**Hand-over note: survey quadcopter**

The customer maps farmland and gravel pits. They want an electric four-rotor drone that takes off vertically, flies a grid with a camera under its belly and lands on legs. One surveyor works alone from an estate car. We expect to sell 120 a year.

**What it carries**
- Their cameras weigh up to 900 g, hang up to 180 mm below their mounting face and must clear the ground by 50 mm.
- Each fixes with four M3 screws on a 45 mm square and draws up to 1.2 A at 12 V.
- Pictures must be sharp.

**In the air**
- 0.6 hours on one charge, camera aboard.
- No more than 6.5 kg at take-off, and 1.2 m by 1.2 m over the turning propellers.
- It needs an undisturbed satellite position and compass heading, its height above ground, and a live link to the operator.

**On the ground**
- It goes into a case of 800 x 800 x 200 mm inside, packed without tools once the camera, which travels separately, is unscrewed.
- The battery is changed in the field without tools.
- The propellers must not start until someone at the aircraft allows it.
- Landings are on rough ground at up to 1 m/s, often with some drift.
- Expect dust, grit and a shower on the way home.
- Their workshop wants to swap a damaged motor or its electronics without soldering on the aircraft.

**Money and making**
- The works cost should stay under 3,500 euros without the camera, with tooling spread over three years' sales.
- We are a small metal and plastics shop and do no carbon-fibre work.
- Two fitters do all the assembly, so there is no time for setting things by eye.

---

### What 0.6 hours and 900 g ask for

I budget 4.1 kg without the camera, but a tally of the pieces comes nearer 4.7 kg. I therefore size everything for 5.6 kg laden, or 55 N. Three cases govern:

- full thrust on every rotor;
- a 1 m/s landing;
- a drifting landing in which one leg takes a side force equal to the whole weight.

Hover power depends on disc area. Four 483 mm propellers (19 inch) need an ideal 304 W at 55 N. With a rotor efficiency of 0.7 and a drive efficiency of 0.75, that becomes 580 W. A 15 inch set would need about 735 W and give only 28 minutes.

The battery is 24 lithium-ion 21700 cells, six in series and four in parallel: 21.6 V x 20 Ah = 432 Wh in 1.8 kg. Using 80 per cent of it gives 0.6 hours. A lithium-polymer pack of the same energy, at about 180 Wh/kg, would weigh 2.4 kg.

### An H instead of a cross

The rotors stand 540 mm apart along and 580 mm across, which leaves 57 and 97 mm between tips. The body lies between the discs, and its canopy clears the blade tips by about 20 mm.

Four radial arms are the obvious layout. Clamped 80 mm from the centre, each would be 316 mm long, and a 16 x 1 aluminium tube would rise 4.1 mm under 36 N. In the H, two such tubes run fore and aft on two cross spars, and each rotor overhangs its spar by 230 mm. I estimate 3.1 mm there, spar included. All joints are square, and the wings over the spars carry the satellite receiver and the antenna well away from the battery. The price is a frame that twists more easily.

### Spars, arms and the hover band

The spars are 12 x 20 x 0.8 rectangular tube in 6061. At the outer clamp bolt each carries 36 N x 241 mm = 8.7 N m, or 48 MPa across the bolt holes. Sleeves keep the bolts from crushing them between two routed phenolic plates.

The rotors hover at 52 to 57 turns a second, so the frame must not resonate there. Narrow spars keep the pitching mode below the band. The arms' walls and a glued doubler in the middle of each arm lift the rolling mode above it. I estimate a free band from about 46 Hz to between 57 and 60 Hz.

Nothing in the frame is set by eye. Milled tees stop on the spar ends and are keyed to drilled holes in the arm, as are the leg clamps. A dowel places each motor mount.

### Rotor drives

Each rotor lifts 36 N at 5,500 rpm, so four give 144 N, 2.6 times the laden weight. The motor is a direct-drive outrunner wound for 300 rpm a volt, or 0.032 N m an ampere.

| | Torque, N m |
|---|---|
| Laden hover (109 W at 356 rad/s) | 0.31 |
| Rated, 20 A | 0.64 |
| Full thrust, estimated | 0.82 |
| Peak, 30 A | 0.95 |

Full thrust is therefore for short bursts only.

Two 696 bearings sit 24.5 mm apart in the turned base. The lower one takes the thrust from a clip on the shaft. The journal is ground to 5.99 mm and slides through the inner rings, because no tool can back up the upper ring and a press fit would be forced home through the balls.

The bell cap's spigot reaches 4 mm into the flux ring, and the magnet ring is pushed up against it. A 2.5 mm spigot would hold the cap as well, but would end 1.5 mm short of the magnets and leave their height to a jig.

### Propellers that fit the case

Rigid propellers, even set at 45 degrees, would make the aircraft about 880 x 920 mm, so they would have to come off after every flight. Folding blades stay on. Each turns on a bush 24 mm from the rotor's axis. A wave washer holds it with 45 N mm of friction, and spinning pulls it straight. At full speed a blade pulls with 810 N, so the hub and the plate above it are both 7075.

### Legs and camera

The legs are 9 x 0.7 tube in 7075. A side force of 55 N, 243 mm below the socket, gives 380 MPa. That would bend 6061, which yields near 275 MPa, but not 7075, which yields near 500 MPa. A small lever frees each leg.

The camera plate hangs on four rubber balls at 22 Hz, which pass about a quarter of the shake at hover. Four posts run through the plate's ears and catch it if a ball tears. Sponge snubbers on their heads soften landings.

### Where the tooling money goes

Three years' sales are 360 aircraft, but 1,440 blades of each hand. Moulds therefore go to the blades, in glass-filled nylon, and to the small rubber feet and grommets. The canopy and both shells are vacuum-formed ASA on simple tools. This asks for draft, rounded edges and a rubber washer under every screw head that bears on them.

Brackets, ribs, pod covers, the autopilot's tray and the two frames that stiffen the plate's overhanging ends are printed in PA12, where bosses and ribs cost no tooling. Four such ribs place the autopilot on its tray within 0.2 mm and 1 degree. Tubes are sawn and drilled in jigs. Tees, clamps, motor mounts and hubs are milled. Bases, bell caps, flux rings and shafts are turned. Flat metal is laser-cut.

Stators, magnets, bearings, speed controllers, the battery, avionics, connectors, dampers, latches and fasteners are bought.

### Leads, plugs and stopping

The battery plug's socket is screwed to the tail frame, so that plugging does not bend the power board beneath. From there, three twisted leads per rotor run through wing and arm to a controller under the motor. The twist cancels most of their field at the compass. They end in plugs that pass through the arm, and the motor has its own plug. The rangefinder looks down from the right wing.

The autopilot holds off the motor signals until an arming button under the nose is pressed, and pulling the battery plug cuts everything. Whoever presses the button has a hand between the front propellers, so the autopilot is set to keep the motors off for another 10 seconds, and then to wait for a start command from the radio. Walking 5 m clear at 1 m/s takes 5 of them, which leaves 5 for standing up. A trial with the blades off has to confirm that delay.

### Building and servicing

The spars go between the plates, with both stiffening frames already under the upper one. Ribs, keyed arms, leg clamps and motor pods follow. Then come the upper shell, power board, camera plate and belly. Legs, autopilot, battery, canopy and propellers go on last. In the field, two quarter-turn latches open the canopy, and two straps and one plug free the battery.

### Check against the brief

- **Camera:** met for fixing and supply (12 V, 1.5 A for the 1.2 A asked). Its face stands 247 mm above ground, which leaves 67 mm under a 180 mm camera, where 50 mm is asked.
- **Sharp pictures:** to be tested. A camera lighter than 900 g rides at a higher frequency and gets more of the shake, so softer balls have to be worked out for it.
- **0.6 hours:** missed on paper, and still to be tested. The battery just gives it, with nothing left for the camera's own supply (14 W) and the avionics (5 W); those 19 W bring it down to 346 Wh / 599 W = 0.58 hours. Before release the aircraft must lose 0.2 of the 0.6 kg by which the tally exceeds the budget; hover then takes 549 W, and the flight lasts 346 Wh / 568 W = 0.61 hours, if the assumed rotor and drive efficiencies hold. Where that 0.2 kg can come off without moving the frame's modes into the hover band has still to be worked out, and the model still carries it.
- **6.5 kg:** met, at 5.0 kg by budget and 5.6 kg by the tally.
- **1.2 m square:** met, 1,023 x 1,063 mm.
- **Case:** met, about 630 x 660 x 150 mm in 800 x 800 x 200 mm, with blades folded and legs and antenna taken off by hand.
- **Battery change without tools, and start held off at the aircraft:** met.
- **Swap without soldering:** met, with a ready-wired spare motor.
- **Position, heading, height and link:** equipment fitted; compass error to be tested.
- **Landing at 1 m/s with drift:** to be tested. I estimate 180 MPa in the spars, which yield near 275 MPa.
- **Dust and rain:** to be tested. Grommets, gaskets and coated speed controllers protect the electronics, but the motors are open for cooling and their 696 bearings are listed without seals: sealed ones must be specified. The belly's window is open too, so the power board needs a coating, which isn't in the model yet.
- **3,500 euros:** not costed. Formed shells, printed brackets and sawn tube serve it, but parts, labour and tooling over 360 aircraft have to be added up before release.
- **No carbon fibre:** met.
- **Nothing set by eye:** met for frame and legs, for the magnet rings, which stop on the bell caps, and for the autopilot, which is taped down between the ribs of its tray. Without these stops both would need jigs.
- **120 a year with two fitters:** assembly time to be tested.

The weak spots are mine. The frame passes modes near 44 Hz when spooling up and in fast descents, and the gap above hover is narrow and may close when laden, so the first aircraft needs a tap test and a speed sweep. My estimate already allows for no gap at all, with 57 turns a second against 57 Hz, so a thicker arm wall or doubler has to be worked out before release. Blade lift is calculated, so a pair milled from glass-filled nylon goes on a thrust stand before the moulds are cut, and the first moulded pair follows it.

design.py (build123d, millimetres) builds the pieces and their assembly, and ends with product, the parts list, where each made piece names the folder of its shop programs. Its other words: bodies: what moves as one, the first standing still; joins: how the copies of a body hold; joints: a tree, each at 0 in the pose drawn; holds_by: the pair that keeps a setting, or hand, or load; stops: copies that meet at the end of a range; cables: drawn only; order: each copy with the way it comes from, and how far; show: about six seconds of the product at work; carries: the load of its use; yearly: how many are made in a year; spec: the ratings, loads, sizes and flows of such a product; drives: what moves each axis; tools: tool points with their payload; balances: it walks, flies, swims or balances. Part 1 of 4:

FILE: design.py
"""Survey quadcopter on an H frame. The nose is at +x; two stub wings along y carry one arm tube each, with a rotor at both ends."""
import functools
import math

from build123d import *


# ---- layout; heights of the airframe count from the axis of the arms
ROTOR_X, ROTOR_Y = 270, 290
ARM_Z = 283
LEG_X = 179
CORNERS = [(1, -1), (-1, 1), (1, 1), (-1, -1)]  # front right, rear left (both anticlockwise), front left, rear right
ROTOR_ANGLES = [-22, 0, -15, -13]
SIDES = [-1, 1]

# ---- metric threads and their fittings
M3, M3_CLEAR, M3_CORE, M3_PITCH, M3_COUNTERBORE = 3, 3.4, 2.5, 0.5, 6
M4, M4_CLEAR, M4_CORE, M4_PITCH, M4_SINK = 4, 4.1, 3.3, 0.7, 9
HEADS = {"cap": (5.5, 3, 2.5), "button": (5.7, 1.65, 2), "sunk": (8.96, 2.48, 2.5)}  # diameter, height, hexagon key
M3_NUT, M4_NUT = (5.5, 2.4, 4), (7, 3.2, 5)  # across flats, thread, height
INSERT_D, INSERT_L, INSERT_BOSS = 4, 4, 8
CLINCH_D, CLINCH_L, CLINCH_HOLE = 4.2, 12, 4.15
STANDOFF_AF, BOARD_STANDOFF = 5.5, 35
KEY_L, DOG_D, DOG_L, KEY_AF = 5, 2.5, 1.25, 2  # ISO 4028 M4: its dog point stands in a hole of the arm
PIN_D, PIN_WALL, PIN_SLOT, PIN_CHAMFER, DOWEL_L, DOWEL_HOLE, KEY_PLAY = 3, 0.6, 0.36, 0.3, 6, 2.98, 0.05  # ISO 8752 spring pins and ISO 2338 dowels
SEAL_D, SEAL_T, SEAL_SQUEEZE = 7, 1, 0.2  # rubber takes up the scatter of the formed shells under each head
LEAD_IN = 0.4
GLUE_PLAY = 0.1
CLAMP_GAP = 1
PINCH_PLAY, PRINT_PLAY = 0.1, 0.2  # on the diameter of a bored clamp before it is drawn shut, and on each side of a printed seat

TUBE_D, TUBE_WALL = 16, 1
LEG_D, LEG_WALL = 9, 0.7
SPAR_X, SPAR_W, SPAR_H, SPAR_WALL, SPAR_R = 40, 12, 20, 0.8, 1.3
DOUBLER_D, DOUBLER_WINDOW = 20, (57, 15)
ARM_SLOT = (36, 10)  # the leads enter here
GUIDE_WALL, GUIDE_RIM, GUIDE_DEPTH = 1, 2, (5, 10)

# ---- shells
SHELL_WALL = 0.9
NOSE_X, TAIL_X, HULL_HALF, NOSE_R, TAIL_R = 202, -146, 69, 60, 42
WING_ROOT_HALF, WING_TIP_HALF, WING_OVER, WING_ROOT_R, WING_TIP_R = 70, 60, 24, 24, 12
LAP, DECK_DRAFT, EDGE_R = 2, 4, 5
BELLY_DRAFT, BELLY_INSET, BELLY_SLOPE, KNEE_Y, KNEE_R = 15, 2, 6.5, 235, 100
TIP_ROUND, DECK_ROUND_FROM, BELLY_ROUND_FROM = 20, 8, 4
ARM_HOLE, COVER_HOLE = 17, 4
HATCH_X, HATCH_HALF, HATCH_R = (-124, 178), 54, (16, 42)
PAYLOAD_WINDOW = (62, 62, 8)
WINDOW_TRIM = (2, 1)  # reach over the edge, lip

# ---- canopy: each side leans in as a superellipse (inset at the top, power)
CANOPY_INSET, CANOPY_BASE, CANOPY_TOP, CANOPY_DRAFT, CANOPY_LEVELS = 4.5, 14.5, 109, 3, 14
CANOPY_NOSE, CANOPY_TAIL, CANOPY_SIDE = (103, 2.15), (62, 2.6), (44, 3.6)
TRIM_H, TRIM_LIP, TRIM_SQUEEZE = 5, 1.3, 0.3
LATCH_Z, POST_W, POST_H, POST_SCREW_Y = 25.5, 26, 20, 8
NOSE_POST_X, TAIL_POST_X = 184, -129
LATCH_NECK, LATCH_PROUD, LATCH_D, LATCH_DEPTH, LATCH_BORE = 10, 0.8, 12, 7, 8  # the bush that keeps a quarter-turn fastener in the canopy
STUD_D, STUD_HEAD, STUD_WING, STUD_PIN, STUD_TIP, STUD_STROKE = 4, (7, 2), (18, 2, 5), (1.6, 7), 0.8, 0.6
CUP_L, CUP_FLANGE, RECEPTACLE, RECEPTACLE_BOSS, CAM_T, DETENT = 4.8, 0.6, (10, 4.5), 14, 1.5, 0.4

PLATE_T, PLATE_GAP, PLATE_INSET = 2, SPAR_H, 10
BOLT_Y, SLEEVE_D, SLEEVE_BORE, SLEEVE_HOLE = (37, 49), 4.5, 3.2, 4.6
BELLY_POST_D, BELLY_POST_L, BELLY_HEAD, BELLY_THREAD = 6, 20, (14, 1.5), 8  # the head is a hexagon: across flats, height
SNUBBER_T = 3  # the payload plate rides 1.5 clear of the snubbers, and uses 3.3 of its 4.5 of travel in a landing at 1 m/s
LOWER_PLATE, LOWER_EAR, LOWER_WINDOW = (96, 110, 4), (10, 14), (36, 56, 10)
UPPER_WINDOWS = [(0, 0, 60, 38), (-66, 0, 24, 34), (66, 0, 24, 38), (141, 0, 22, 28), *[(0, j * 43, 56, 18) for j in SIDES]]  # x, y, length, width
WINDOW_R = 8
PLUG_WINDOW = (15.4, 31.4, 2)
TEE_W, TEE_R, TEE_RISE, TEE_BACK, TEE_LUG, TEE_LUG_H, TEE_SCREW_Y, TEE_FILLET = 14, 10.5, 0.5, 13, 18, 10, 14, 3.2
TEE_PLUG_R, TEE_END, TEE_HOLLOW, TEE_FLOOR = 1, 31, (8.4, 16.4, 3.2), 10.5
RIB_Y, RIB_W, RIB_R, RIB_BAR_T, RIB_SCREW_X, RIB_POST_X, RIB_POST_H, RIB_NOTCH = 247, 16, 3, 5, 15, 27, 9, 11

# ---- nose and tail frame: rails under the upper plate's edges, rooted between the plates
RAIL_Y, RAIL_T, RAIL_FLANGE, RAIL_ROOT_X, RAIL_FOOT_X, RAIL_TIP_H = 50, 2, (6, 1.6), 52, 66, 12
RAIL_WINDOWS, RAIL_WINDOW_D = [(x, 1) for x in (64, 79, 105)], 9  # x and z, in the nose
TAIL_WEB_X, TAIL_WEB, TAIL_PAD = (-102, -124), (1.6, 16), (50, 2)  # two cross webs and a pad between them carry the battery socket
SHELF_D, SHELF_T, SHELF_GAP, STRUT_W, STRUT_Z, KEEL_W = 26, 3, 2, 4, (-2, 6), 6  # the arming button and the payload socket each stand on a shelf
PANEL_HOLE, BELLY_SEAL = 17, (18, 3)  # the belly clears their heads, and a sponge ring (bore, free height) closes the gap

# ---- legs
LEG_TOP = -12
FOOT_D, FOOT_H, FOOT_SOLE, FOOT_R, FOOT_GRIP = 11.5, 20, 3, 3, 0.3
COLLAR_D, COLLAR_L, COLLAR_LUG, COLLAR_LUG_Z, COLLAR_SCREW, COLLAR_SLIT = 19, 20, 17.5, (-6, 4), (5.5, 13.5), 2
SOCKET = [(9.3, -11), (8.3, -15.5), (6.6, -21), (5.8, -40)]  # radius, height
LEVER_Z, LEVER_STUD, LEVER_HUB, LEVER_W, LEVER_L, LEVER_T = -16, 5, (7, 6), 5, 17, 2.2
LEVER_DOG, LEG_HOLE = (2, 1), 2.2  # the lever's dog point stands in a hole of the leg and keeps it from dropping out

# ---- motor pod: x points outboard from the motor's axis; outlines are half polygons of (x, y, corner radius)
MOUNT_TOP, MOUNT_FLOOR, MOUNT_EDGE_R = 12.5, 2, 3
POD_BACK, POD_JOINT, POD_NOSE, POD_NECK, POD_HALF = -77, -45, 43, 16, 27
POD_WAIST = [(-38, POD_NECK, 20), (-14, POD_HALF, 24)]
POD_BACK_R, POD_NOSE_R, POCKET_R = 5, 26, 3.2
MOUNT_POCKET = [(POD_JOINT, 14.5, POCKET_R), (-37.7, 14.5, 12), (-13.7, 25.5, 22.5), (-3.5, 25.5, POCKET_R), (-3.5, 17.5, 3.4), (3.5, 17.5, 3.4), (3.5, 25.5, POCKET_R), (41.5, 25.5, 24.5)]
SADDLE_POCKET = (12, 29)
SADDLE_SCREW = (10.5, 12.5)
ARM_END, DOWEL_X = -36, -50  # the dowel alone places the mount; the arm's sawn end stands free in the bay
TAP_DEPTH, TAP_DRILL_DEPTH = 6.5, 8.5
PHASE_X, PHASE_SLOT = -21, (10, 22, 2.5)  # passes the motor's plug
PHASE_RIM, PHASE_RECESS, PHASE_GROMMET_H, RUBBER_GRIP = 1.5, 1, 3, 0.1  # the grommet that shuts it
CAP_EAR, CAP_BOTTOM, CAP_HUMP, CAP_HUMP_R = 4, -11, 19, 6
COVER_BOTTOM, COVER_WALL, COVER_SIDE_R, COVER_NOSE_RUN, COVER_SCREW_Y, COVER_SEAT = -10, 1.2, 8, 20, 21, -4.5
COVER_LIP, COVER_LIP_FROM, COVER_VENT, COVER_VENTS, COVER_VENT_PITCH = (1.8, 2.8, 1.5), 8, (20, 2.4), 5, 6
ESC_X, ESC_SIZE, ESC_SPREADER_L, ESC_SPREADER_T, ESC_BOARD_T, ESC_EAR, ESC_FET, ESC_CAN = 10, (50, 24), 21, 1.5, 1.6, 7, (6, 5, 1.4), (7, 10, 11)
BULLET_Y, BULLET_D, BULLET_PIN, BULLET_L, BULLET_MATE, SIGNAL_PLUG = 4, 5.2, 3.5, (7, 9), 6, (5.5, 4.2, 5, 3)  # each passes the arm's bore and slot

# ---- motor: a 5508 outrunner, 24 slots and 28 poles
MOTOR_D, RING_ID, RING_Z = 62, 60, (8, 24.5)
BASE_D, BASE_H, BASE_CHAMFER, BASE_FLOOR, BASE_DISH_D, BASE_SPOKES, BASE_SPOKE, BASE_WINDOW_D = 58, 7.5, 3, 4.5, (23, 55), 4, 7, (24, 51)
SPIGOT_D, SPIGOT_H, SPIGOT_PLAY = 20, 1.5, 0.05
COLUMN_D, COLUMN_TOP, COLUMN_BORE, SEAT_D = 18, 28, 13, 22
MOTOR_PCD = 30
BEARING_BORE, BEARING_D, BEARING_W, BEARING_SPLIT, BEARING_PRESS = 6, 15, 5, (8.9, 9.3), 0.01  # 696, in an N7 seat
STATOR_D, STATOR_Z, STACK, SLOTS, YOKE_D, TOOTH_W, SHOE = 55, 11.5, 8, 24, 32, 2, (1.2, 5.6)
COIL_R, COIL_W, COIL_OVER, STATOR_HOLE, STATOR_HOLES = (17, 26), (4, 6), 3, 3.5, 8
POLES, MAGNET_ID, MAGNET_H, MAGNET_GAP = 28, 56, 10, (3, 1)
BELL_TOP, BELL_CHAMFER, BELL_SPIGOT, BELL_ID, BELL_DISH_D, BELL_HUB_Z, BELL_WEB, BELL_RECESS = 34.5, 2.5, 4, 58, (20, 57), 28.5, 3, 7.4  # the magnet ring stops on the spigot's end
BELL_SPOKES, BELL_SPOKE, BELL_WINDOW_D, VENT_R, RING_PLAY = 6, 4, (23, 54), 2.2, 0.04
SHAFT_END, SHAFT_HEAD, SHAFT_PRESS, PILOT_D, PILOT_H = -4.2, (7, 1.5), 0.025, 4, 4
JOURNAL_PLAY = 0.01  # the journal is ground to h6 this far under the bearings' bore, and slides in with a film of grease
SHIM_D, SHIM_T, CLIP_GROOVE, CLIP_D, CLIP_T, CLIP_GAP, CLIP_PLAY = 8, 0.5, 4, 9, 0.7, 3.34, 0.05  # DIN 6799 4; the lower shim is picked to take up the end play
PROP_SCREW_X = 6
BALANCE_T, BALANCE_ARC = 1.4, 12  # putty in the bell, of the amount and at the place that the balancing stand shows

# ---- folding propeller, 19 x 6.5 inch
PROP_R, PIVOT_X = 241.3, 24
HUB_W, HUB_EAR, HUB_BLOCK, HUB_H, HUB_SEAT, HUB_PLATE_T, PILOT_PLAY = 14, 4, 28, 11.5, 6.5, 2, 0.05
SCALLOP_D, SCALLOP_Y, SCALLOP_Z = 20, 13, -3
BUSH_D, BUSH_BORE, ROOT_D, ROOT_H, ROOT_BORE, ROOT_DRAFT, WASHER_D, WASHER_T = 6, 4.1, 19, 5.8, 6.2, 1, 12, 0.5
WAVE_T, WAVE_GAP, WAVE_PRESS = 0.15, 0.7, 0.3  # 25 N, which keeps a blade where it is set with 45 N mm
BLADE_LAND, BLADE_STATIONS = 0.8, 26
BLADE = [  # radius, chord, twist, thickness, share of it above the chord, leading edge y and z, arch. The arch lifts both faces and hollows the underside
    (28, 16.4, 0, 5.6, 0.5, 8.2, 0, 0), (35, 18.5, 4, 5.6, 0.5, 8.8, 0.6, 0), (45, 26, 18, 5.2, 0.6, 10, 4.5, 0.2), (56, 38, 21.5, 4.4, 0.8, 12.5, 6.8, 0.5),
    (66, 47, 21, 3.9, 0.85, 14, 7, 0.8), (85, 46, 17, 3.6, 0.9, 14.5, 7, 1), (108, 42, 13.5, 3.2, 0.9, 14, 7, 1), (147, 35, 10, 2.6, 0.9, 12, 7.4, 0.8),
    (185, 28, 8, 2.1, 0.9, 9.5, 8.2, 0.7), (224, 20, 6.7, 1.6, 0.9, 6, 9, 0.5), (PROP_R, 11, 6, 1.3, 0.9, 1.5, 9.3, 0.3)]
FOLD = (100, 97.5)  # toward the leading and the trailing edge, until the shank meets the hub
THRUST = 36  # newtons a rotor at 5500 rpm, where each blade pulls with 810 N and its shank bears 25 MPa

# ---- on the wings
MAST_SHIFT = 4  # the satellite receiver stands this far inboard of its rib, the antenna this far outboard
GNSS_D, GNSS_H, GNSS_EDGE, GNSS_LAMP, STAND_D, STAND_H, STAND_WALL, STAND_TOP = 68, 11, 2, (4, 2, 7), 42, 8, 1.2, 2
GNSS_SCREWS, GNSS_THREAD = [(0, 13), (0, -9)], 5  # unevenly placed, so that the compass fits one way only
GNSS_LEAD, SMALL_GROMMET = (-21, -265), (14, 2.1, 18, 1.5, 1)  # hole, bore, flange, flange thickness, groove; the hole passes a JST GH plug, and the split grommet grips the lead
COAX_HOLE = 10.5  # passes an SMA plug
ANTENNA_D, ANTENNA_TOP = 13, 324
MAST_D, MAST_H, MAST_FOOT_H, MAST_FLOOR, MAST_CAVITY, MAST_PLAY = (21, 17), 34, 6, (12, 14), 8.3, 0.4
SMA_D, SMA_HOLE, SMA_L, SMA_AF, SMA_NUT_H, SMA_TAIL, SMA_GRIP = 6.35, 6.7, 11, 7.9, 1.8, (4, 7), 6  # 1/4-36 UNS
RANGE_Y, RANGE_BOTTOM, RANGE_BOX, RANGE_FLANGE, RANGE_SCREW_X = -197, -30, (38, 22), (54, 28, 2), 23
RANGE_UNIT, RANGE_WINDOW, RANGE_LENS, RANGE_WALL, RANGE_LEAD_HOLE = (35, 19, 9), (29, 13), (10, 8), 1.2, 10

# ---- under the canopy
CELL_D, CELL_H, CELL_PITCH, CELL_GRID = 21, 70, 22, (6, 4)  # 21700, 6S4P
PACK, PACK_HOLDER, PACK_SLEEVE, PACK_R = (156, 90, 74), 7, 0.5, 3
PACK_STOP, PACK_STOP_WALL, PACK_STOP_SCREW_Y = (INSERT_BOSS, 80, 12), 3, 35
PAD, PAD_Y = (140, 12, 3), 26
STRAP_X, STRAP_W, STRAP_T, STRAP_SLOT = 68, 20, 1.2, (24, 4)
BOARD_X, BOARD, BOARD_R, BOARD_HOLE, BOARD_HOLES = -101, (58, 90, 1.6), 5, 3.2, [(-18, -37), (-18, 37), (7, -37), (7, 37)]
QS8_X, QS8, QS8_PITCH, QS8_PLUG_H, QS8_MATE, QS8_FLANGE, QS8_SCREW_Y, QS8_RIB = -112, (14, 30, 18), 15, 26, 12, (48, 4), 20, (1, 4)
QS8_PROUD, PIGTAIL_HOLE = 2, 4.7
MR60_Y, MR60, MR60_PITCH, MR60_PLUG_L, MR60_MATE = [-32.25, -10.75, 10.75, 32.25], (12, 20.4, 8.2), 6, 9, 7
BOARD_LEADS = {"power": (-24, 21), "signal": (-24, -21), "payload": (-2, -16)}
MR60_PIN, MR60_LEG, PIN_PLAY, PIN_PAST = 2.4, 2, 0.2, 1
HEADER_H, PLUG_WALL, PLUG_GRIP = 4.3, 1, 0.04
DAMPER_H, PILOT_DAMPER_H, DAMPER_LIP_H = 12, 19, 1.5
CAMERA_BALL, PILOT_BALL = (7, 9.5, 4, 2, 14), (5, 7.4, 3.5, 0.6, 20)  # neck, lip, bore, wall, ball: the camera rides at 22 Hz and the autopilot at 19 Hz
PAYLOAD_DAMPER, PAYLOAD_PLATE, PAYLOAD_BOLTS, PAYLOAD_OPENING, PAYLOAD_EAR, CATCH_HOLE = (24, 36), (62, 86, 7), 45, (30, 64, 8), 16, 10
PAYLOAD_SOCKET_AT, PAYLOAD_SOCKET_DEPTH, PAYLOAD_MOUTH = (92, 0), 13, (9, 8)
PILOT_X, TRAY, TRAY_WINDOW, TRAY_DAMPER, AUTOPILOT, PORT = 133, (70, 56, 7), (14, 30), (28, 21), (54, 39, 17), (7, 3, 4)
TRAY_STOP = (2, 30, 4)  # thickness, length and height of the ribs round the autopilot, which end below its sockets
PORTS = {"signal": (-12, -1), "gnss": (-4, -1), "range": (4, -1), "switch": (12, -1), "power": (-9, 1), "radio": (0, 1), "receiver": (9, 1)}  # x, side
GROMMET_Y, GROMMET = 37, (16, 12, 20, 2, PLATE_T)
RADIO_X, RADIO, RECEIVER_X, RECEIVER = 116, (57, 30, 12), 166, (24, 16, 6)
TAPE = (24, 15, 1)
SWITCH_AT, SWITCH_D, SWITCH_HOLE, SWITCH_HEAD, SWITCH_DEPTH, SWITCH_TAB, SWITCH_NUT = (142, 0), 12, 12.2, (14, 1.5), (12, 18), (2.5, 5), (14, 3)

# ---- harness
BATTERY_WIRE, ESC_WIRE, SIGNAL_WIRE, PHASE_WIRE, COAX = 5.5, 3, 2.2, 2.3, 1.8  # over the insulation: 10 AWG, 16 AWG, signal cores, 18 AWG, RG178
WING_LANE, OUTER_LANE, UNDER_LANE, SIDE_LANE, LOOM_Z, TAIL_LANE_Z = 6, 21, 16, 58, -18, -9  # where leads run: x in the wings, y under and beside the lower plate, z under it and under the tail's webs
LOOM_D, LOOM_BEND, TWIST_PITCH, TWIST_SPREAD = 6.5, 16, 40, 20  # the three leads of a controller are twisted, so that their field cancels at the compass
BATTERY_LOOP = (-102, 38, (72, 62))  # x, y and the heights of the slack in the battery's leads
TIE_X, TIE_Y, TIE, TIE_HEAD, TIE_HOLE = -24, (4, 27), (3.6, 1), (6, 5, 4), 4.5

# ---- worked out
SPLIT = CLAMP_GAP / 2
SEALED = SEAL_T - SEAL_SQUEEZE
PLATE_TOP, PLATE_UNDER = PLATE_GAP / 2 + PLATE_T, PLATE_GAP / 2
DECK_Z, BELLY_Z = PLATE_TOP + SHELL_WALL, -PLATE_TOP - BELLY_POST_L - SHELL_WALL
ARM_L, SPAR_L, LEG_L = 2 * (ROTOR_X + ARM_END), 2 * (ROTOR_Y - TEE_BACK), ARM_Z + LEG_TOP - FOOT_SOLE
DOUBLER_L, DOUBLER_BORE = 2 * SPAR_X - TEE_W - 1, TUBE_D + 2 * GLUE_PLAY
TEE_PLUG = [side - 2 * (SPAR_WALL + GLUE_PLAY) for side in (SPAR_W, SPAR_H)]
BELLY_FLOOR = BELLY_Z + SHELL_WALL
SHELF_Z = BELLY_FLOOR + SHELF_GAP
SHELVES, KEEL_FOOT = [SWITCH_AT, PAYLOAD_SOCKET_AT], ((SWITCH_AT[0] + PAYLOAD_SOCKET_AT[0]) / 2, 0)
NOSE_ROOTS, NOSE_FEET, NOSE_STRUTS, NOSE_LEGS = [[(x, j * RAIL_Y) for j in SIDES] for x in (RAIL_ROOT_X, RAIL_FOOT_X, PAYLOAD_SOCKET_AT[0], SWITCH_AT[0])]
TAIL_ROOTS, TAIL_FEET, TAIL_LEGS = [[(x, j * RAIL_Y) for j in SIDES] for x in (-RAIL_ROOT_X, -RAIL_FOOT_X, TAIL_WEB_X[0])]
NOSE_FIXINGS = NOSE_ROOTS + NOSE_STRUTS + NOSE_LEGS, NOSE_ROOTS, NOSE_FEET + NOSE_LEGS + [KEEL_FOOT]  # to the upper plate, the lower plate and the belly
TAIL_FIXINGS = TAIL_ROOTS + TAIL_LEGS, TAIL_ROOTS, TAIL_FEET + TAIL_LEGS
UPPER_FIXINGS, LOWER_FIXINGS, BELLY_FIXINGS = [nose + tail for nose, tail in zip(NOSE_FIXINGS, TAIL_FIXINGS)]
SADDLE_X = (POD_BACK + POD_JOINT) / 2
SADDLE_HOLES = [(SADDLE_X + i * SADDLE_SCREW[0], j * SADDLE_SCREW[1]) for i in SIDES for j in SIDES]
COVER_HOLES = [(0, j * COVER_SCREW_Y) for j in SIDES]
MOTOR_HOLES = [(i * MOTOR_PCD / math.sqrt(8), j * MOTOR_PCD / math.sqrt(8)) for i in SIDES for j in SIDES]
INNER_BOLTS, OUTER_BOLTS = [[(i * SPAR_X, j * y) for i in SIDES for j in SIDES] for y in BOLT_Y]
POST_HOLES = [(x, j * POST_SCREW_Y) for x in (NOSE_POST_X, TAIL_POST_X) for j in SIDES]
MAST_HOLES = [(i * RIB_SCREW_X, j * RIB_Y) for j in SIDES for i in SIDES]
RIB_HOLES = [(i * RIB_POST_X, j * RIB_Y) for j in SIDES for i in SIDES]
BOARD_POSTS = [(BOARD_X + x, y) for x, y in BOARD_HOLES]
PAYLOAD_DAMPERS = [(i * PAYLOAD_DAMPER[0], j * PAYLOAD_DAMPER[1]) for i in SIDES for j in SIDES]
PAYLOAD_POSTS = [(i * PAYLOAD_BOLTS / 2, j * PAYLOAD_BOLTS / 2) for i in SIDES for j in SIDES]
QS8_SCREWS = [(QS8_X, j * QS8_SCREW_Y) for j in SIDES]
COLLAR_SCREWS = [(i * COLLAR_SCREW[0], COLLAR_SCREW[1]) for i in SIDES]
LEG_HOLE_Z = LEG_L / 2 + LEVER_Z - LEG_TOP
KEY_TOP = TUBE_D / 2 + KEY_L - DOG_L
ARM_HOLES = [(i * x, side, d + KEY_PLAY) for x, side, d in ((SPAR_X, 1, DOG_D), (LEG_X, -1, DOG_D), (ROTOR_X + DOWEL_X, 1, PIN_D)) for i in SIDES]  # x, top or bottom, diameter
ESC_BACK, ESC_TOP = ESC_X - ESC_SIZE[0] / 2, SPLIT - ESC_SPREADER_T - ESC_FET[2]
SIGNAL_Z = ESC_TOP - ESC_BOARD_T - SIGNAL_PLUG[1] / 2
PHASE_MOUTH, PHASE_Z = ESC_BACK + ESC_SIZE[0] - MR60[0], ESC_TOP + MR60[2] / 2
ROOT_Z = HUB_EAR + WAVE_GAP + WASHER_T + ROOT_H / 2
TRAY_DAMPERS = [(PILOT_X + i * TRAY_DAMPER[0], j * TRAY_DAMPER[1]) for i in SIDES for j in SIDES]
TERMINAL_X = -CELL_GRID[0] * CELL_PITCH / 2
CELLS = [(TERMINAL_X + (i + 1) * CELL_PITCH, (j - (CELL_GRID[1] - 1) / 2) * CELL_PITCH) for i in range(CELL_GRID[0]) for j in range(CELL_GRID[1])]
PACK_STOP_X = (PACK[0] + PACK_STOP[0]) / 2 + LEAD_IN
PACK_STOP_HOLES = [(i * PACK_STOP_X, j * PACK_STOP_SCREW_Y) for i in SIDES for j in SIDES]
BOARD_TOP = PLATE_UNDER - BOARD_STANDOFF
MR60_X = BOARD[0] / 2 - MR60[0] - MR60_LEG
QS8_Z = PLATE_TOP + QS8_PROUD - QS8[2]
QS8_SEAT = PLATE_UNDER - TAIL_PAD[1] - QS8_Z
PAYLOAD_TOP = -PLATE_TOP - DAMPER_H
TRAY_Z = PLATE_TOP + PILOT_DAMPER_H
STUD_PIN_Z = DETENT - LATCH_DEPTH - CAM_T - STUD_PIN[0] / 2
PACK_Z = PLATE_TOP + PAD[2]
CLIP_Z = -SPIGOT_H - SHIM_T - CLIP_T
GNSS_Y, ANTENNA_Y = -RIB_Y + MAST_SHIFT, RIB_Y + MAST_SHIFT
RANGE_Z = -DECK_Z - (KNEE_Y + RANGE_Y) * math.tan(math.radians(BELLY_SLOPE))
RANGE_SEAT = Rot(-BELLY_SLOPE, 0, 0)  # the wing's underside at the rangefinder
UP, DOWN = (Align.CENTER, Align.CENTER, Align.MIN), (Align.CENTER, Align.CENTER, Align.MAX)


def tan(degrees):
    return math.tan(math.radians(degrees))


def rounded(corners):
    """A polygon of (x, y, radius) corners."""
    with BuildSketch(mode=Mode.PRIVATE) as shape:
        area = sum(a[0] * b[1] - a[1] * b[0] for a, b in zip(corners, corners[1:] + corners[:1]))
        Polygon(*[c[:2] for c in (corners if area > 0 else corners[::-1])], align=None)
        for x, y, radius in corners:
            if radius:
                fillet(shape.vertices().sort_by_distance((x, y, 0))[0], radius)
    return shape.sketch


def both_sides(half):
    """The rounded polygon that has these corners on +y and their mirror images on -y."""
    return rounded(half + [(x, -y, r) for x, y, r in half[::-1]])


def turned(profile):
    """The section of a round piece from its (radius, z) corners."""
    return Plane.XZ * rounded([(r, z, 0) for r, z in profile])


def drill(places, diameter, z0, z1):
    """Takes upright holes from z0 to z1 out of the part that is being built."""
    with Locations(*[(x, y, min(z0, z1)) for x, y in places]):
        Cylinder(diameter / 2, abs(z1 - z0), align=UP, mode=Mode.SUBTRACT)


def holes(places, diameter):
    """Circles, to be taken out of a sketch."""
    return Sketch([Pos(x, y) * Face(Wire.make_circle(diameter / 2)) for x, y in places])


# ======== shells and canopy
def hull_plan(inset):
    return both_sides([(TAIL_X + inset, HULL_HALF - inset, TAIL_R - inset), (NOSE_X - inset, HULL_HALF - inset, NOSE_R - inset)])


def winged_plan(inset):
    side, root, tip, end = HULL_HALF - inset, WING_ROOT_HALF - inset, WING_TIP_HALF - inset, ROTOR_Y + WING_OVER - inset
    wing = [(root, side, WING_ROOT_R + inset), (tip, end, max(WING_TIP_R - inset, 1))]
    return both_sides([(TAIL_X + inset, side, TAIL_R - inset), *[(-x, y, r) for x, y, r in wing], *wing[::-1], (NOSE_X - inset, side, NOSE_R - inset)])


def wing_profile(side, wall):
    """The height of the deck (side 1) or the belly (-1) along y, rounded off at the wing tips."""
    tip, radius = ROTOR_Y + (DECK_ROUND_FROM if side > 0 else BELLY_ROUND_FROM) + TIP_ROUND - wall, TIP_ROUND - wall
    half = [(tip, -side * TIP_ROUND, 0), (tip, side * (DECK_Z - wall), radius)]
    if side < 0:
        knee = KNEE_Y - wall * tan(BELLY_SLOPE / 2)
        half += [(knee, wall - DECK_Z, KNEE_R + wall), (knee + (BELLY_Z + DECK_Z) / tan(BELLY_SLOPE), BELLY_Z + wall, KNEE_R - wall)]
    return Plane.YZ * rounded(half + [(-y, z, r) for y, z, r in half[::-1]])


@functools.cache
def shell_body(side, wall=0, past=0):
    """The solid form of the upper (side 1) or the lower shell (-1); with a wall, the room in it, which runs past the rim."""
    draft, inset, depth = (DECK_DRAFT, 0, DECK_Z) if side > 0 else (BELLY_DRAFT, BELLY_INSET, -BELLY_Z)
    inset += wall / math.cos(math.radians(draft))
    with BuildPart() as form:
        plans = [Pos(0, 0, side * (run - LAP)) * winged_plan(inset + run * tan(draft)) for run in (-past, depth + LAP + 1)]
        loft(plans, ruled=True)
        extrude(wing_profile(side, wall), amount=NOSE_X + 10, both=True, mode=Mode.INTERSECT)
        crown = form.faces().filter_by(lambda f: f.geom_type in (GeomType.PLANE, GeomType.CYLINDER) and abs(f.normal_at().X) < 1e-6 and side * f.normal_at().Z > 0.5)
        edges = [e for f in crown for e in f.edges()]
        fillet([e for e in edges if sum(e.is_same(o) for o in edges) == 1], EDGE_R - wall)
    return form.part


def hatch_outline():
    return both_sides([(HATCH_X[0], HATCH_HALF, HATCH_R[0]), (HATCH_X[1], HATCH_HALF, HATCH_R[1])])


def arm_holes():
    with Locations(*[(0, j * ROTOR_Y, 0) for j in SIDES]):
        Cylinder(ARM_HOLE / 2, 4 * WING_TIP_HALF, rotation=(0, 90, 0), mode=Mode.SUBTRACT)


def make_upper_shell():
    outside, room = shell_body(1), shell_body(1, SHELL_WALL, 1)
    with BuildPart() as shell:
        add(outside)
        add(room, mode=Mode.SUBTRACT)
        extrude(hatch_outline(), amount=2 * DECK_Z, mode=Mode.SUBTRACT)
        arm_holes()
        drill(POST_HOLES + MAST_HOLES, M3_CLEAR, 0, 2 * DECK_Z)
        drill([GNSS_LEAD], SMALL_GROMMET[0], 0, 2 * DECK_Z)
        drill([(0, ANTENNA_Y)], COAX_HOLE, 0, 2 * DECK_Z)
    return shell.part


def make_lower_shell():
    outside, room = shell_body(-1), shell_body(-1, SHELL_WALL, 1)
    with BuildPart() as shell:
        add(outside)
        add(room, mode=Mode.SUBTRACT)
        with BuildSketch():
            RectangleRounded(*PAYLOAD_WINDOW)
        extrude(amount=2 * BELLY_Z, mode=Mode.SUBTRACT)
        arm_holes()
        drill(BELLY_FIXINGS + RIB_HOLES, COVER_HOLE, 0, 2 * BELLY_Z)
        drill(SHELVES, PANEL_HOLE, 0, 2 * BELLY_Z)
        with Locations(Pos(0, RANGE_Y, RANGE_Z) * RANGE_SEAT):
            drill([(i * RANGE_SCREW_X, 0) for i in SIDES], M3_CLEAR, -EDGE_R, EDGE_R)
            drill([(0, 0)], RANGE_LEAD_HOLE, -EDGE_R, EDGE_R)
    return shell.part


def make_window_trim():
    """Rubber U channel on the edge of the belly's window."""
    (length, width, radius), (reach, lip) = PAYLOAD_WINDOW, WINDOW_TRIM
    with BuildPart() as trim:
        with BuildSketch(Plane.XY.offset(BELLY_Z - lip)):
            RectangleRounded(length + 2 * reach, width + 2 * reach, radius + reach)
            RectangleRounded(length - 2 * lip, width - 2 * lip, radius - lip, mode=Mode.SUBTRACT)
        extrude(amount=SHELL_WALL + 2 * lip)
        with BuildSketch(Plane.XY.offset(BELLY_Z)):
            Rectangle(2 * length, 2 * width)
            RectangleRounded(*PAYLOAD_WINDOW, mode=Mode.SUBTRACT)
        extrude(amount=SHELL_WALL, mode=Mode.SUBTRACT)
    return trim.part


def canopy_lean(curve, z, wall=0):
    """How far a side of the canopy lies inside the hull's outline at height z."""
    run, power = curve
    share = min(max((z - CANOPY_BASE) / (CANOPY_TOP - wall - CANOPY_BASE), 0), 1)
    return CANOPY_INSET + wall + (z - CANOPY_BASE) * tan(CANOPY_DRAFT) + (run - wall) * (1 - (1 - share ** power) ** (1 / power))


@functools.cache
def canopy_body(wall=0, past=0):
    base, top, plans = CANOPY_BASE - past, CANOPY_TOP - wall, []
    for k in range(CANOPY_LEVELS + 1):
        z = top - (top - base) * (1 - k / CANOPY_LEVELS) ** 2.5
        half, outer = HULL_HALF - canopy_lean(CANOPY_SIDE, z, wall), HULL_HALF - CANOPY_INSET
        tail, nose = [(half + wall) * (r - CANOPY_INSET) / outer - wall for r in (TAIL_R, NOSE_R)]
        plans.append(Pos(0, 0, z) * both_sides([(TAIL_X + canopy_lean(CANOPY_TAIL, z, wall), half, tail), (NOSE_X - canopy_lean(CANOPY_NOSE, z, wall), half, nose)]))
    with BuildPart() as form:
        loft(plans)
    return form.part


def latch_seat(end):
    """The canopy's outside at the nose (end 1) or tail (-1) latch; z points out of it."""
    curve, x = (CANOPY_NOSE, NOSE_X) if end > 0 else (CANOPY_TAIL, TAIL_X)
    slope = canopy_lean(curve, LATCH_Z + 0.5) - canopy_lean(curve, LATCH_Z - 0.5)
    return Plane((x - end * canopy_lean(curve, LATCH_Z), 0, LATCH_Z), x_dir=(0, 1, 0), z_dir=(end, 0, slope)).location


def make_canopy():
    outside, room = canopy_body(), canopy_body(SHELL_WALL, 1)
    with BuildPart() as canopy:
        add(outside)
        add(room, mode=Mode.SUBTRACT)
        with Locations(*[latch_seat(end) for end in SIDES]):
            drill([(0, 0)], LATCH_NECK + 2 * GLUE_PLAY, -EDGE_R, EDGE_R)
    return canopy.part


def canopy_bush_profile():
    """(radius, z) from the neck's end; z = 0 is the canopy's outside."""
    neck, shoulder = LATCH_NECK / 2, -SHELL_WALL - 2 * GLUE_PLAY
    return [(neck - LEAD_IN / 2, LATCH_PROUD), (neck, LATCH_PROUD - LEAD_IN / 2), (neck, shoulder), (LATCH_D / 2, shoulder), (LATCH_D / 2, -LATCH_DEPTH)]


def make_canopy_bush():
    """Holds the cup of a quarter-turn fastener, whose spring presses it on the post."""
    section = turned([(0, LATCH_PROUD), *canopy_bush_profile(), (0, -LATCH_DEPTH)])
    with BuildPart() as bush:
        revolve(section, Axis.Z)
        drill([(0, 0)], LATCH_BORE, -LATCH_DEPTH, LATCH_PROUD)
    return bush.part


def make_latch_cup():
    """The spring in it holds the stud's pin in the detent, and draws the stud clear of the post when it is undone."""
    top = LATCH_PROUD + CUP_FLANGE
    with BuildPart() as cup:
        with Locations((0, 0, LATCH_PROUD)):
            Cylinder(LATCH_NECK / 2, CUP_FLANGE, align=UP)
            Cylinder((LATCH_BORE + PLUG_GRIP) / 2, CUP_L, align=DOWN)
        chamfer(cup.edges().sort_by(Axis.Z)[0], LEAD_IN)
        drill([(0, 0)], STUD_HEAD[0] + PINCH_PLAY, top - STUD_HEAD[1], top)
        drill([(0, 0)], STUD_D + PINCH_PLAY, -LATCH_DEPTH, top)
    return cup.part


def make_latch_stud():
    """Locked, with its wing and cross pin level: a push and a quarter turn free it."""
    top, tip = LATCH_PROUD + CUP_FLANGE + STUD_STROKE, STUD_PIN_Z - STUD_PIN[0] / 2 - STUD_TIP
    with BuildPart() as stud:
        with Locations((0, 0, top)):
            Cylinder(STUD_HEAD[0] / 2, STUD_HEAD[1], align=DOWN)
            Cylinder(STUD_D / 2, top - tip, align=DOWN)
            Box(*STUD_WING, align=UP)
        fillet(stud.edges().filter_by(Axis.Y).group_by(Axis.Z)[-1], STUD_WING[2] - 1)
        chamfer(stud.edges().sort_by(Axis.Z)[0], STUD_TIP - GLUE_PLAY)
        with Locations((0, 0, STUD_PIN_Z)):
            Cylinder(STUD_PIN[0] / 2, STUD_PIN[1], rotation=(0, 90, 0))
    return stud.part


def make_latch_receptacle():
    """The stud's pin enters by the slot, and drops into the detent behind the cam."""
    (outside, depth), (pin_d, pin_l) = RECEPTACLE, STUD_PIN
    with BuildPart() as receptacle:
        with Locations((0, 0, -LATCH_DEPTH)):
            Cylinder(outside / 2, depth, align=DOWN)
            Box(pin_d + LEAD_IN, pin_l + LEAD_IN, depth, align=DOWN, mode=Mode.SUBTRACT)
        drill([(0, 0)], STUD_D + PRINT_PLAY, -LATCH_DEPTH - depth, 0)
        drill([(0, 0)], pin_l + 2 * LEAD_IN, -LATCH_DEPTH - depth, -LATCH_DEPTH - CAM_T)
        with Locations((0, 0, STUD_PIN_Z)):
            Cylinder(pin_d / 2, pin_l + LEAD_IN, rotation=(0, 90, 0), mode=Mode.SUBTRACT)
    return receptacle.part


def make_canopy_trim():
    """Rubber U channel on the canopy's rim, pressed on the deck."""
    with BuildPart() as trim:
        extrude(Pos(0, 0, DECK_Z - TRIM_SQUEEZE) * (hull_plan(CANOPY_INSET - TRIM_LIP) - hull_plan(CANOPY_INSET + SHELL_WALL + TRIM_LIP)), amount=TRIM_H)
        extrude(Pos(0, 0, CANOPY_BASE) * (hull_plan(CANOPY_INSET) - hull_plan(CANOPY_INSET + SHELL_WALL + LEAD_IN / 2)), amount=TRIM_H, mode=Mode.SUBTRACT)
    return trim.part


def canopy_post(end, x):
    """Stands on the deck and holds the receptacle of a canopy latch, well inside the trim's lip."""
    seat = latch_seat(end) * Pos(0, 0, -LATCH_DEPTH)
    with BuildPart() as post:
        with BuildSketch(Plane.XY.offset(DECK_Z)), Locations((x, 0)):
            RectangleRounded(INSERT_BOSS, POST_W, INSERT_BOSS / 2 - LEAD_IN)
        extrude(amount=POST_H)
        chamfer(post.faces().sort_by(Axis.Z)[-1].edges(), 1)
        with Locations(seat):
            Cylinder(RECEPTACLE_BOSS / 2, abs(seat.position.X - x), align=DOWN)
            drill([(0, 0)], RECEPTACLE[0], -RECEPTACLE[1], 0)
        feet = [(x, j * POST_SCREW_Y) for j in SIDES]
        drill(feet, INSERT_D, DECK_Z, DECK_Z + INSERT_L)
        drill(feet, M3_CLEAR, DECK_Z, DECK_Z + TAP_DEPTH)
    return post.part


def make_nose_post():
    return canopy_post(1, NOSE_POST_X)


def make_tail_post():
    return canopy_post(-1, TAIL_POST_X)


# ======== frame
def tube(diameter, wall, length, plane):
    with BuildPart() as part:
        with BuildSketch(plane):
            Circle(diameter / 2)
            Circle(diameter / 2 - wall, mode=Mode.SUBTRACT)
        extrude(amount=length / 2, both=True)
    return part.part


def make_spar():
    with BuildPart() as spar:
        with BuildSketch(Plane.XZ):
            RectangleRounded(SPAR_W, SPAR_H, SPAR_R)
            RectangleRounded(SPAR_W - 2 * SPAR_WALL, SPAR_H - 2 * SPAR_WALL, SPAR_R - SPAR_WALL, mode=Mode.SUBTRACT)
        extrude(amount=SPAR_L / 2, both=True)
        drill([(0, j * y) for j in SIDES for y in BOLT_Y], SLEEVE_HOLE, -SPAR_H, SPAR_H)
        drill([(0, j * RIB_Y) for j in SIDES], PIN_D, -SPAR_H, SPAR_H)
    return spar.part


def make_spar_sleeve():
    """Locates the spar on a bolt, and keeps the bolt from crushing it."""
    return ring(SLEEVE_BORE, SLEEVE_D, PLATE_GAP)


def belly_post_profile():
    """(radius, z) of the shank, from its upper end."""
    post = BELLY_POST_D / 2
    return [(post - LEAD_IN / 2, BELLY_POST_L), (post, BELLY_POST_L - LEAD_IN / 2), (post, BELLY_HEAD[1])]


def make_belly_post():
    """The nut of an outer frame bolt. Its hexagon takes a 14 mm spanner, and carries a snubber under the payload plate."""
    section, head = turned([(0, BELLY_POST_L), *belly_post_profile(), (0, BELLY_HEAD[1])]), hex_bar(*BELLY_HEAD)
    with BuildPart() as post:
        add(head)
        revolve(section, Axis.Z)
        drill([(0, 0)], M3_CORE, 0, BELLY_POST_L)
        drill([(0, 0)], M3, BELLY_POST_L - BELLY_THREAD, BELLY_POST_L)
    return post.part


def make_snubber():
    return ring(BELLY_POST_D, BELLY_HEAD[0], SNUBBER_T)


def frame_rails(fixings, knee_x, tip):
    """The rails of a nose or tail frame, with their posts. They are as deep as the spars out to the knee, and end at tip (x, depth)."""
    (upper, roots, belly), (tip_x, tip_h), (flange_w, flange_t) = fixings, tip, RAIL_FLANGE
    root_x = roots[0][0]
    web = rounded([(root_x, PLATE_UNDER, 0), (root_x, -PLATE_UNDER, 0), (knee_x, -PLATE_UNDER, 0), (tip_x, PLATE_UNDER - tip_h, 0), (tip_x, PLATE_UNDER, 0)])
    with BuildPart(mode=Mode.PRIVATE) as rails:
        for j in SIDES:
            extrude(Plane.XZ.offset(j * RAIL_Y) * web, amount=RAIL_T / 2, both=True)
        with Locations(*[((root_x + knee_x) / 2, j * RAIL_Y, -PLATE_UNDER) for j in SIDES]):
            Box(abs(knee_x - root_x), flange_w, flange_t, align=UP)
        with Locations(*upper):
            Cylinder(INSERT_BOSS / 2, PLATE_GAP)
        with Locations(*[(x, y, BELLY_FLOOR) for x, y in belly if abs(y) == RAIL_Y]):
            Cylinder(INSERT_BOSS / 2, flange_t - PLATE_UNDER - BELLY_FLOOR, align=UP)
    return rails.part


def frame_holes(fixings):
    """The posts are hollow, with a seat for an insert toward the upper plate, the lower plate or the belly."""
    upper, _, belly = fixings
    drill(upper, M3_CLEAR, BELLY_FLOOR, PLATE_UNDER)
    drill(belly, M3_CLEAR, BELLY_FLOOR, -PLATE_UNDER)
    for places, z, way in zip(fixings, (PLATE_UNDER, -PLATE_UNDER, BELLY_FLOOR), (-1, 1, 1)):
        drill(places, INSERT_D, z, z + way * INSERT_L)


def make_nose_frame():
    """Two V struts lead the push on the arming button and on the payload socket into the rails."""
    rails = frame_rails(NOSE_FIXINGS, PAYLOAD_SOCKET_AT[0], (SWITCH_AT[0], RAIL_TIP_H))
    rim, (low, high) = SHELF_D / 2 - LEAD_IN, STRUT_Z
    half = [(rim - SHELF_T / 2, SHELF_Z + SHELF_T, 0), (RAIL_Y, high, 0), (RAIL_Y, low, 0), (rim, SHELF_Z, 0)]
    strut = rounded(half + [(-y, z, r) for y, z, r in half[::-1]])
    with BuildPart() as frame:
        add(rails)
        for x, _ in SHELVES:
            extrude(Plane.YZ.offset(x) * strut, amount=STRUT_W / 2, both=True)
        with BuildSketch(Plane.XY.offset(SHELF_Z)):
            with Locations(*SHELVES):
                Circle(SHELF_D / 2)
            with Locations(KEEL_FOOT):
                Rectangle(SWITCH_AT[0] - PAYLOAD_SOCKET_AT[0], KEEL_W)
        extrude(amount=SHELF_T)
        with Locations((*KEEL_FOOT, BELLY_FLOOR)):
            Cylinder(INSERT_BOSS / 2, TAP_DEPTH, align=UP)
        with BuildSketch(Plane.XZ), Locations(*RAIL_WINDOWS):
            Circle(RAIL_WINDOW_D / 2)
        extrude(amount=HULL_HALF, both=True, mode=Mode.SUBTRACT)
        drill(SHELVES, SWITCH_HOLE, SHELF_Z, SHELF_Z + SHELF_T)
        frame_holes(NOSE_FIXINGS)
    return frame.part


def make_tail_frame():
    """Leads the push and pull on the battery plug through two cross webs and the rails into the rear spar."""
    (front, rear), (web_t, web_h), (pad_w, pad_t) = TAIL_WEB_X, TAIL_WEB, TAIL_PAD
    rails = frame_rails(TAIL_FIXINGS, front, (rear - web_t / 2, web_h))
    with BuildPart() as frame:
        add(rails)
        with Locations(*[(x, 0, PLATE_UNDER) for x in TAIL_WEB_X]):
            Box(web_t, 2 * RAIL_Y, web_h, align=DOWN)
        with BuildSketch(Plane.XY.offset(PLATE_UNDER)):
            with Locations(((front + rear) / 2, 0)):
                Rectangle(front - rear, pad_w)
            with Locations((QS8_X, 0)):
                RectangleRounded(*PLUG_WINDOW, mode=Mode.SUBTRACT)
            add(holes(QS8_SCREWS, M3_CLEAR), mode=Mode.SUBTRACT)
        extrude(amount=-pad_t)
        frame_holes(TAIL_FIXINGS)
    return frame.part


def make_belly_seal():
    return ring(BELLY_SEAL[0], SHELF_D, BELLY_SEAL[1])


def make_leg():
    blank = tube(LEG_D, LEG_WALL, LEG_L, Plane.XY)
    with BuildPart() as leg:
        add(blank)
        with Locations(Pos(0, 0, LEG_HOLE_Z) * Rot(0, 90, 0)):
            Cylinder(LEG_HOLE / 2, 2 * LEG_D, mode=Mode.SUBTRACT)
    return leg.part


def make_arm():
    blank = tube(TUBE_D, TUBE_WALL, ARM_L, Plane.YZ)
    with BuildPart() as arm:
        add(blank)
        with BuildSketch(Plane.XZ):
            SlotOverall(*ARM_SLOT)
        extrude(amount=TUBE_D, mode=Mode.SUBTRACT)
        for x, side, d in ARM_HOLES:
            drill([(x, 0)], d, 0, side * TUBE_D)
    return arm.part


def make_arm_doubler():
    """Glued on the arm between the tees. Its two straps stiffen the slotted length up and down, and hardly sideways."""
    blank = tube(DOUBLER_D, (DOUBLER_D - DOUBLER_BORE) / 2, DOUBLER_L, Plane.YZ)
    with BuildPart() as doubler:
        add(blank)
        with BuildSketch(Plane.XZ):
            SlotOverall(*DOUBLER_WINDOW)
        extrude(amount=DOUBLER_D, both=True, mode=Mode.SUBTRACT)
    return doubler.part

def make_lead_guide():
    """Lines the arm's slot, so that no lead rubs on its edge."""
    length, width = ARM_SLOT
    with BuildPart() as guide:
        with BuildSketch(Plane.XZ.offset(GUIDE_DEPTH[0] - 1)):
            SlotOverall(length + 2 * GUIDE_RIM, width + 2 * GUIDE_RIM)
        extrude(amount=GUIDE_DEPTH[1] - GUIDE_DEPTH[0] + 1)
        Cylinder(TUBE_D / 2, 2 * length, rotation=(0, 90, 0), mode=Mode.SUBTRACT)
        with BuildSketch(Plane.XZ.offset(GUIDE_DEPTH[0])):
            SlotOverall(length - LEAD_IN, width - LEAD_IN)
        extrude(amount=GUIDE_DEPTH[1] - GUIDE_DEPTH[0])
        with BuildSketch(Plane.XZ):
            SlotOverall(length - LEAD_IN - 2 * GUIDE_WALL, width - LEAD_IN - 2 * GUIDE_WALL)
        extrude(amount=TUBE_D, mode=Mode.SUBTRACT)
        fillet(guide.faces().sort_by(Axis.Y)[0].inner_wires()[0].edges(), GUIDE_WALL)
    return guide.part


def tee_outline(back):
    """The tee seen along the arm: ring, pinch lug, and the body out to y = -back."""
    with BuildSketch(mode=Mode.PRIVATE) as outline:
        with Locations((0, TEE_RISE)):
            Circle(TEE_R)
            Rectangle(back, 2 * TEE_R, align=(Align.MAX, Align.CENTER))
        Rectangle(TEE_LUG, TEE_LUG_H, align=(Align.MIN, Align.CENTER))
        fillet(outline.vertices().filter_by(lambda v: 1 < v.X < TEE_R), TEE_FILLET)
        fillet(outline.vertices().group_by(Axis.X)[-1], 1)
    return Plane.YZ * outline.sketch


def tee_plug_outlines():
    """The plug and its hollow, seen along the spar."""
    return [Plane.XZ * both_sides([(i * width / 2, height / 2, radius) for i in SIDES]) for width, height, radius in ((*TEE_PLUG, TEE_PLUG_R), TEE_HOLLOW)]


def make_tee():
    """Its plug is glued into a spar's end up to the shoulder; it pinches the arm, and a key screw clocks it."""
    outline, (plug, hollow) = tee_outline(TEE_BACK), tee_plug_outlines()
    with BuildPart() as tee:
        extrude(outline, amount=TEE_W / 2, both=True)
        extrude(plug, amount=TEE_END, dir=(0, -1, 0))
        chamfer(tee.faces().sort_by(Axis.Y)[0].edges(), LEAD_IN)
        extrude(Pos(0, -TEE_FLOOR, 0) * hollow, amount=TEE_END, dir=(0, -1, 0), mode=Mode.SUBTRACT)
        Cylinder((TUBE_D + PINCH_PLAY) / 2, TEE_W, rotation=(0, 90, 0), mode=Mode.SUBTRACT)
        chamfer(tee.edges().filter_by(GeomType.CIRCLE).filter_by(lambda e: abs(e.radius - (TUBE_D + PINCH_PLAY) / 2) < 0.01), LEAD_IN)
        Box(TEE_W, TEE_LUG, CLAMP_GAP, align=(Align.CENTER, Align.MIN, Align.CENTER), mode=Mode.SUBTRACT)
        drill([(0, TEE_SCREW_Y)], M3_CLEAR, 0, TEE_LUG_H)
        drill([(0, TEE_SCREW_Y)], M3, -TEE_LUG_H, 0)
        drill([(0, 0)], M4, 0, KEY_TOP)
    return tee.part


def make_wing_rib():
    """Pinned and glued on the spars near a wing tip; both shells and the receiver or antenna are screwed to it."""
    inner = DECK_Z - SHELL_WALL
    posts, spars = [(i * RIB_POST_X, 0) for i in SIDES], [(i * SPAR_X, 0) for i in SIDES]
    with BuildPart() as rib:
        with BuildSketch(Plane.XZ) as outline:
            with Locations(*spars):
                RectangleRounded(SPAR_W + 2 * inner - SPAR_H, 2 * inner, RIB_R)
            with Locations((0, inner - RIB_BAR_T / 2)):
                Rectangle(2 * SPAR_X, RIB_BAR_T)
            fillet(outline.vertices().filter_by(lambda v: abs(v.Y + RIB_BAR_T - inner) < 0.01), RIB_BAR_T)
        extrude(amount=RIB_W / 2, both=True)
        with BuildSketch(Plane.XY.offset(-inner)), GridLocations(2 * RIB_POST_X + INSERT_BOSS, 0, 2, 1):
            SlotOverall(2 * INSERT_BOSS, INSERT_BOSS)
        extrude(amount=RIB_POST_H)
        with BuildSketch(Plane.XZ), Locations(*spars):
            RectangleRounded(SPAR_W + 2 * PRINT_PLAY, SPAR_H + 2 * PRINT_PLAY, SPAR_R)
        extrude(amount=RIB_W, both=True, mode=Mode.SUBTRACT)
        chamfer([edge for face in rib.faces().filter_by(Axis.Y) for wire in face.inner_wires() for edge in wire.edges()], LEAD_IN)
        drill(spars, PIN_D, -inner, inner)
        drill([(i * RIB_SCREW_X, 0) for i in SIDES], M3_CLEAR, 0, inner)
        drill(posts, INSERT_D, -inner, INSERT_L - inner)
        drill(posts, M3_CLEAR, -inner, TAP_DEPTH - inner)
        with BuildSketch(), Locations((0, MAST_SHIFT + RIB_NOTCH / 2)):
            SlotCenterToCenter(RIB_NOTCH, RIB_NOTCH, rotation=90)
        extrude(amount=inner, mode=Mode.SUBTRACT)
    return rib.part


def make_upper_plate():
    outline = hull_plan(PLATE_INSET)
    with BuildPart() as plate:
        with BuildSketch():
            add(outline)
            for x, y, length, width in UPPER_WINDOWS:
                with Locations((x, y)):
                    RectangleRounded(length, width, WINDOW_R, mode=Mode.SUBTRACT)
            with Locations((QS8_X, 0)):
                RectangleRounded(*PLUG_WINDOW, mode=Mode.SUBTRACT)
            with GridLocations(2 * STRAP_X, PACK[1] + STRAP_T, 2, 2):
                SlotOverall(*STRAP_SLOT, mode=Mode.SUBTRACT)
            add(holes(OUTER_BOLTS + INNER_BOLTS + POST_HOLES + BOARD_POSTS + PACK_STOP_HOLES + QS8_SCREWS + UPPER_FIXINGS, M3_CLEAR), mode=Mode.SUBTRACT)
            add(holes(TRAY_DAMPERS, PILOT_BALL[0]), mode=Mode.SUBTRACT)
            add(holes([(PILOT_X, j * GROMMET_Y) for j in SIDES], GROMMET[0]), mode=Mode.SUBTRACT)
        extrude(amount=PLATE_T)
    return plate.part


def make_lower_plate():
    """Its four ears carry the roots of the nose and tail frames."""
    (length, width, radius), (ear_l, ear_w) = LOWER_PLATE, LOWER_EAR
    ear = [(length / 2, width / 2 - ear_w, radius), (length / 2 + ear_l, width / 2 - ear_w, radius), (length / 2 + ear_l, width / 2, radius)]
    outline = both_sides(ear + [(-x, y, r) for x, y, r in ear[::-1]])
    with BuildPart() as plate:
        with BuildSketch():
            add(outline)
            RectangleRounded(*LOWER_WINDOW, mode=Mode.SUBTRACT)
            add(holes(OUTER_BOLTS + INNER_BOLTS + LOWER_FIXINGS, M3_CLEAR), mode=Mode.SUBTRACT)
            add(holes(PAYLOAD_DAMPERS, CAMERA_BALL[0]), mode=Mode.SUBTRACT)
            add(holes([(TIE_X, j * y) for j in SIDES for y in TIE_Y], TIE_HOLE), mode=Mode.SUBTRACT)
        extrude(amount=PLATE_T)
    return plate.part


def make_autopilot_tray():
    """Four ribs place the autopilot while it is taped down."""
    thick, run, height = TRAY_STOP
    apart = 2 * PRINT_PLAY + thick
    with BuildPart() as tray:
        with BuildSketch():
            RectangleRounded(*TRAY)
            SlotOverall(*TRAY_WINDOW[::-1], rotation=90, mode=Mode.SUBTRACT)
            add(holes([(x - PILOT_X, y) for x, y in TRAY_DAMPERS], PILOT_BALL[0]), mode=Mode.SUBTRACT)
        extrude(amount=PLATE_T)
        with Locations(*[(i * (AUTOPILOT[0] + apart) / 2, 0, PLATE_T) for i in SIDES]):
            Box(thick, run, height, align=UP)
        with Locations(*[(0, j * (AUTOPILOT[1] + apart) / 2, PLATE_T) for j in SIDES]):
            Box(run, thick, height, align=UP)
    return tray.part


def make_payload_plate():
    """Hangs on four dampers; a camera is screwed to its 45 mm square of M3 standoffs, which reach through the belly's window. The belly posts pass freely through its ears."""
    with BuildPart() as plate:
        with BuildSketch():
            RectangleRounded(*PAYLOAD_PLATE)
            for damper, post in zip(PAYLOAD_DAMPERS, OUTER_BOLTS):
                SlotCenterPoint((Vector(damper) + Vector(post)) / 2, post, PAYLOAD_EAR)
            RectangleRounded(*PAYLOAD_OPENING, mode=Mode.SUBTRACT)
            add(holes(PAYLOAD_POSTS, CLINCH_HOLE), mode=Mode.SUBTRACT)
            add(holes(PAYLOAD_DAMPERS, CAMERA_BALL[0]), mode=Mode.SUBTRACT)
            add(holes(OUTER_BOLTS, CATCH_HOLE), mode=Mode.SUBTRACT)
        extrude(amount=PLATE_T)
    return plate.part


def make_battery_pad():
    with BuildPart() as pad:
        with BuildSketch():
            RectangleRounded(*PAD[:2], PACK_R)
        extrude(amount=PAD[2])
    return pad.part


def make_battery_stop():
    """Stands across an end of the pack, which lies toward -x."""
    length, width, height = PACK_STOP
    feet = [(0, j * PACK_STOP_SCREW_Y) for j in SIDES]
    with BuildPart() as stop:
        with BuildSketch():
            RectangleRounded(length, width, PACK_R)
            with Locations((PACK_STOP_WALL, 0)):
                Rectangle(length, 2 * PACK_STOP_SCREW_Y - INSERT_BOSS, mode=Mode.SUBTRACT)
        extrude(amount=height)
        chamfer(stop.faces().sort_by(Axis.Z)[-1].edges(), 1)
        drill(feet, INSERT_D, 0, INSERT_L)
        drill(feet, M3_CLEAR, 0, TAP_DEPTH)
    return stop.part


# ======== legs
def collar_outline(bottom):
    """The leg clamp seen along the arm: ring, pinch lug, and the body down to z = bottom."""
    low, high = COLLAR_LUG_Z
    with BuildSketch(mode=Mode.PRIVATE) as outline:
        Circle(COLLAR_D / 2)
        Rectangle(COLLAR_D, -bottom, align=(Align.CENTER, Align.MAX))
        with Locations((0, low)):
            Rectangle(COLLAR_LUG, high - low, align=(Align.MIN, Align.MIN))
        fillet(outline.vertices().filter_by(lambda v: 1 < v.X < COLLAR_D / 2 + 1 and min(abs(v.Y - low), abs(v.Y - high)) < 0.01), TEE_FILLET)
        fillet(outline.vertices().group_by(Axis.X)[-1], 1)
    return Plane.YZ * outline.sketch


def make_leg_clamp():
    """A slit collar on the arm, keyed by a screw in the floor of its closed socket. The lever's thread goes through both walls, for front and rear legs."""
    (low, high), collar, bore, shoulder, mouth = COLLAR_LUG_Z, TUBE_D + PINCH_PLAY, LEG_D + PINCH_PLAY, SOCKET[0][1], SOCKET[-1][1]
    outline, socket = collar_outline(shoulder), turned([(0, shoulder), *SOCKET, (0, mouth)])
    with BuildPart() as clamp:
        extrude(outline, amount=COLLAR_L / 2, both=True)
        revolve(socket, Axis.Z)
        Cylinder(collar / 2, COLLAR_L, rotation=(0, 90, 0), mode=Mode.SUBTRACT)
        drill([(0, 0)], bore, mouth, LEG_TOP)
        chamfer(clamp.edges().filter_by(GeomType.CIRCLE).filter_by(lambda e: abs(e.radius - collar / 2) < 0.01 or abs(e.radius - bore / 2) < 0.01 and e.arc_center.Z < LEG_TOP - 1), LEAD_IN)
        Box(COLLAR_L, COLLAR_LUG, COLLAR_SLIT, align=(Align.CENTER, Align.MIN, Align.CENTER), mode=Mode.SUBTRACT)
        drill(COLLAR_SCREWS, M3_CLEAR, 0, high)
        drill(COLLAR_SCREWS, M3, shoulder, 0)
        drill([(0, 0)], M4, LEG_TOP, 0)
        with Locations(Pos(0, 0, LEVER_Z) * Rot(0, 90, 0)):
            Cylinder(M3 / 2, COLLAR_L, mode=Mode.SUBTRACT)
    return clamp.part


def make_leg_lever():
    """Its stud points to -z and presses the leg against the socket's wall; the handle, which can be reset on its hub, points to -y."""
    hub_d, hub_h = LEVER_HUB
    with BuildPart() as lever:
        Cylinder(hub_d / 2, hub_h, align=UP)
        chamfer(lever.edges().filter_by(GeomType.CIRCLE), LEAD_IN)
        with BuildSketch(Plane.XY.offset(hub_h - LEAD_IN)), Locations((0, -LEVER_L / 2)):
            SlotOverall(LEVER_L, LEVER_W, rotation=90)
        extrude(amount=-LEVER_T)
        Cylinder(M3 / 2, LEVER_STUD, align=DOWN)
        Cylinder(LEVER_DOG[0] / 2, LEVER_STUD + LEVER_DOG[1], align=DOWN)
    return lever.part
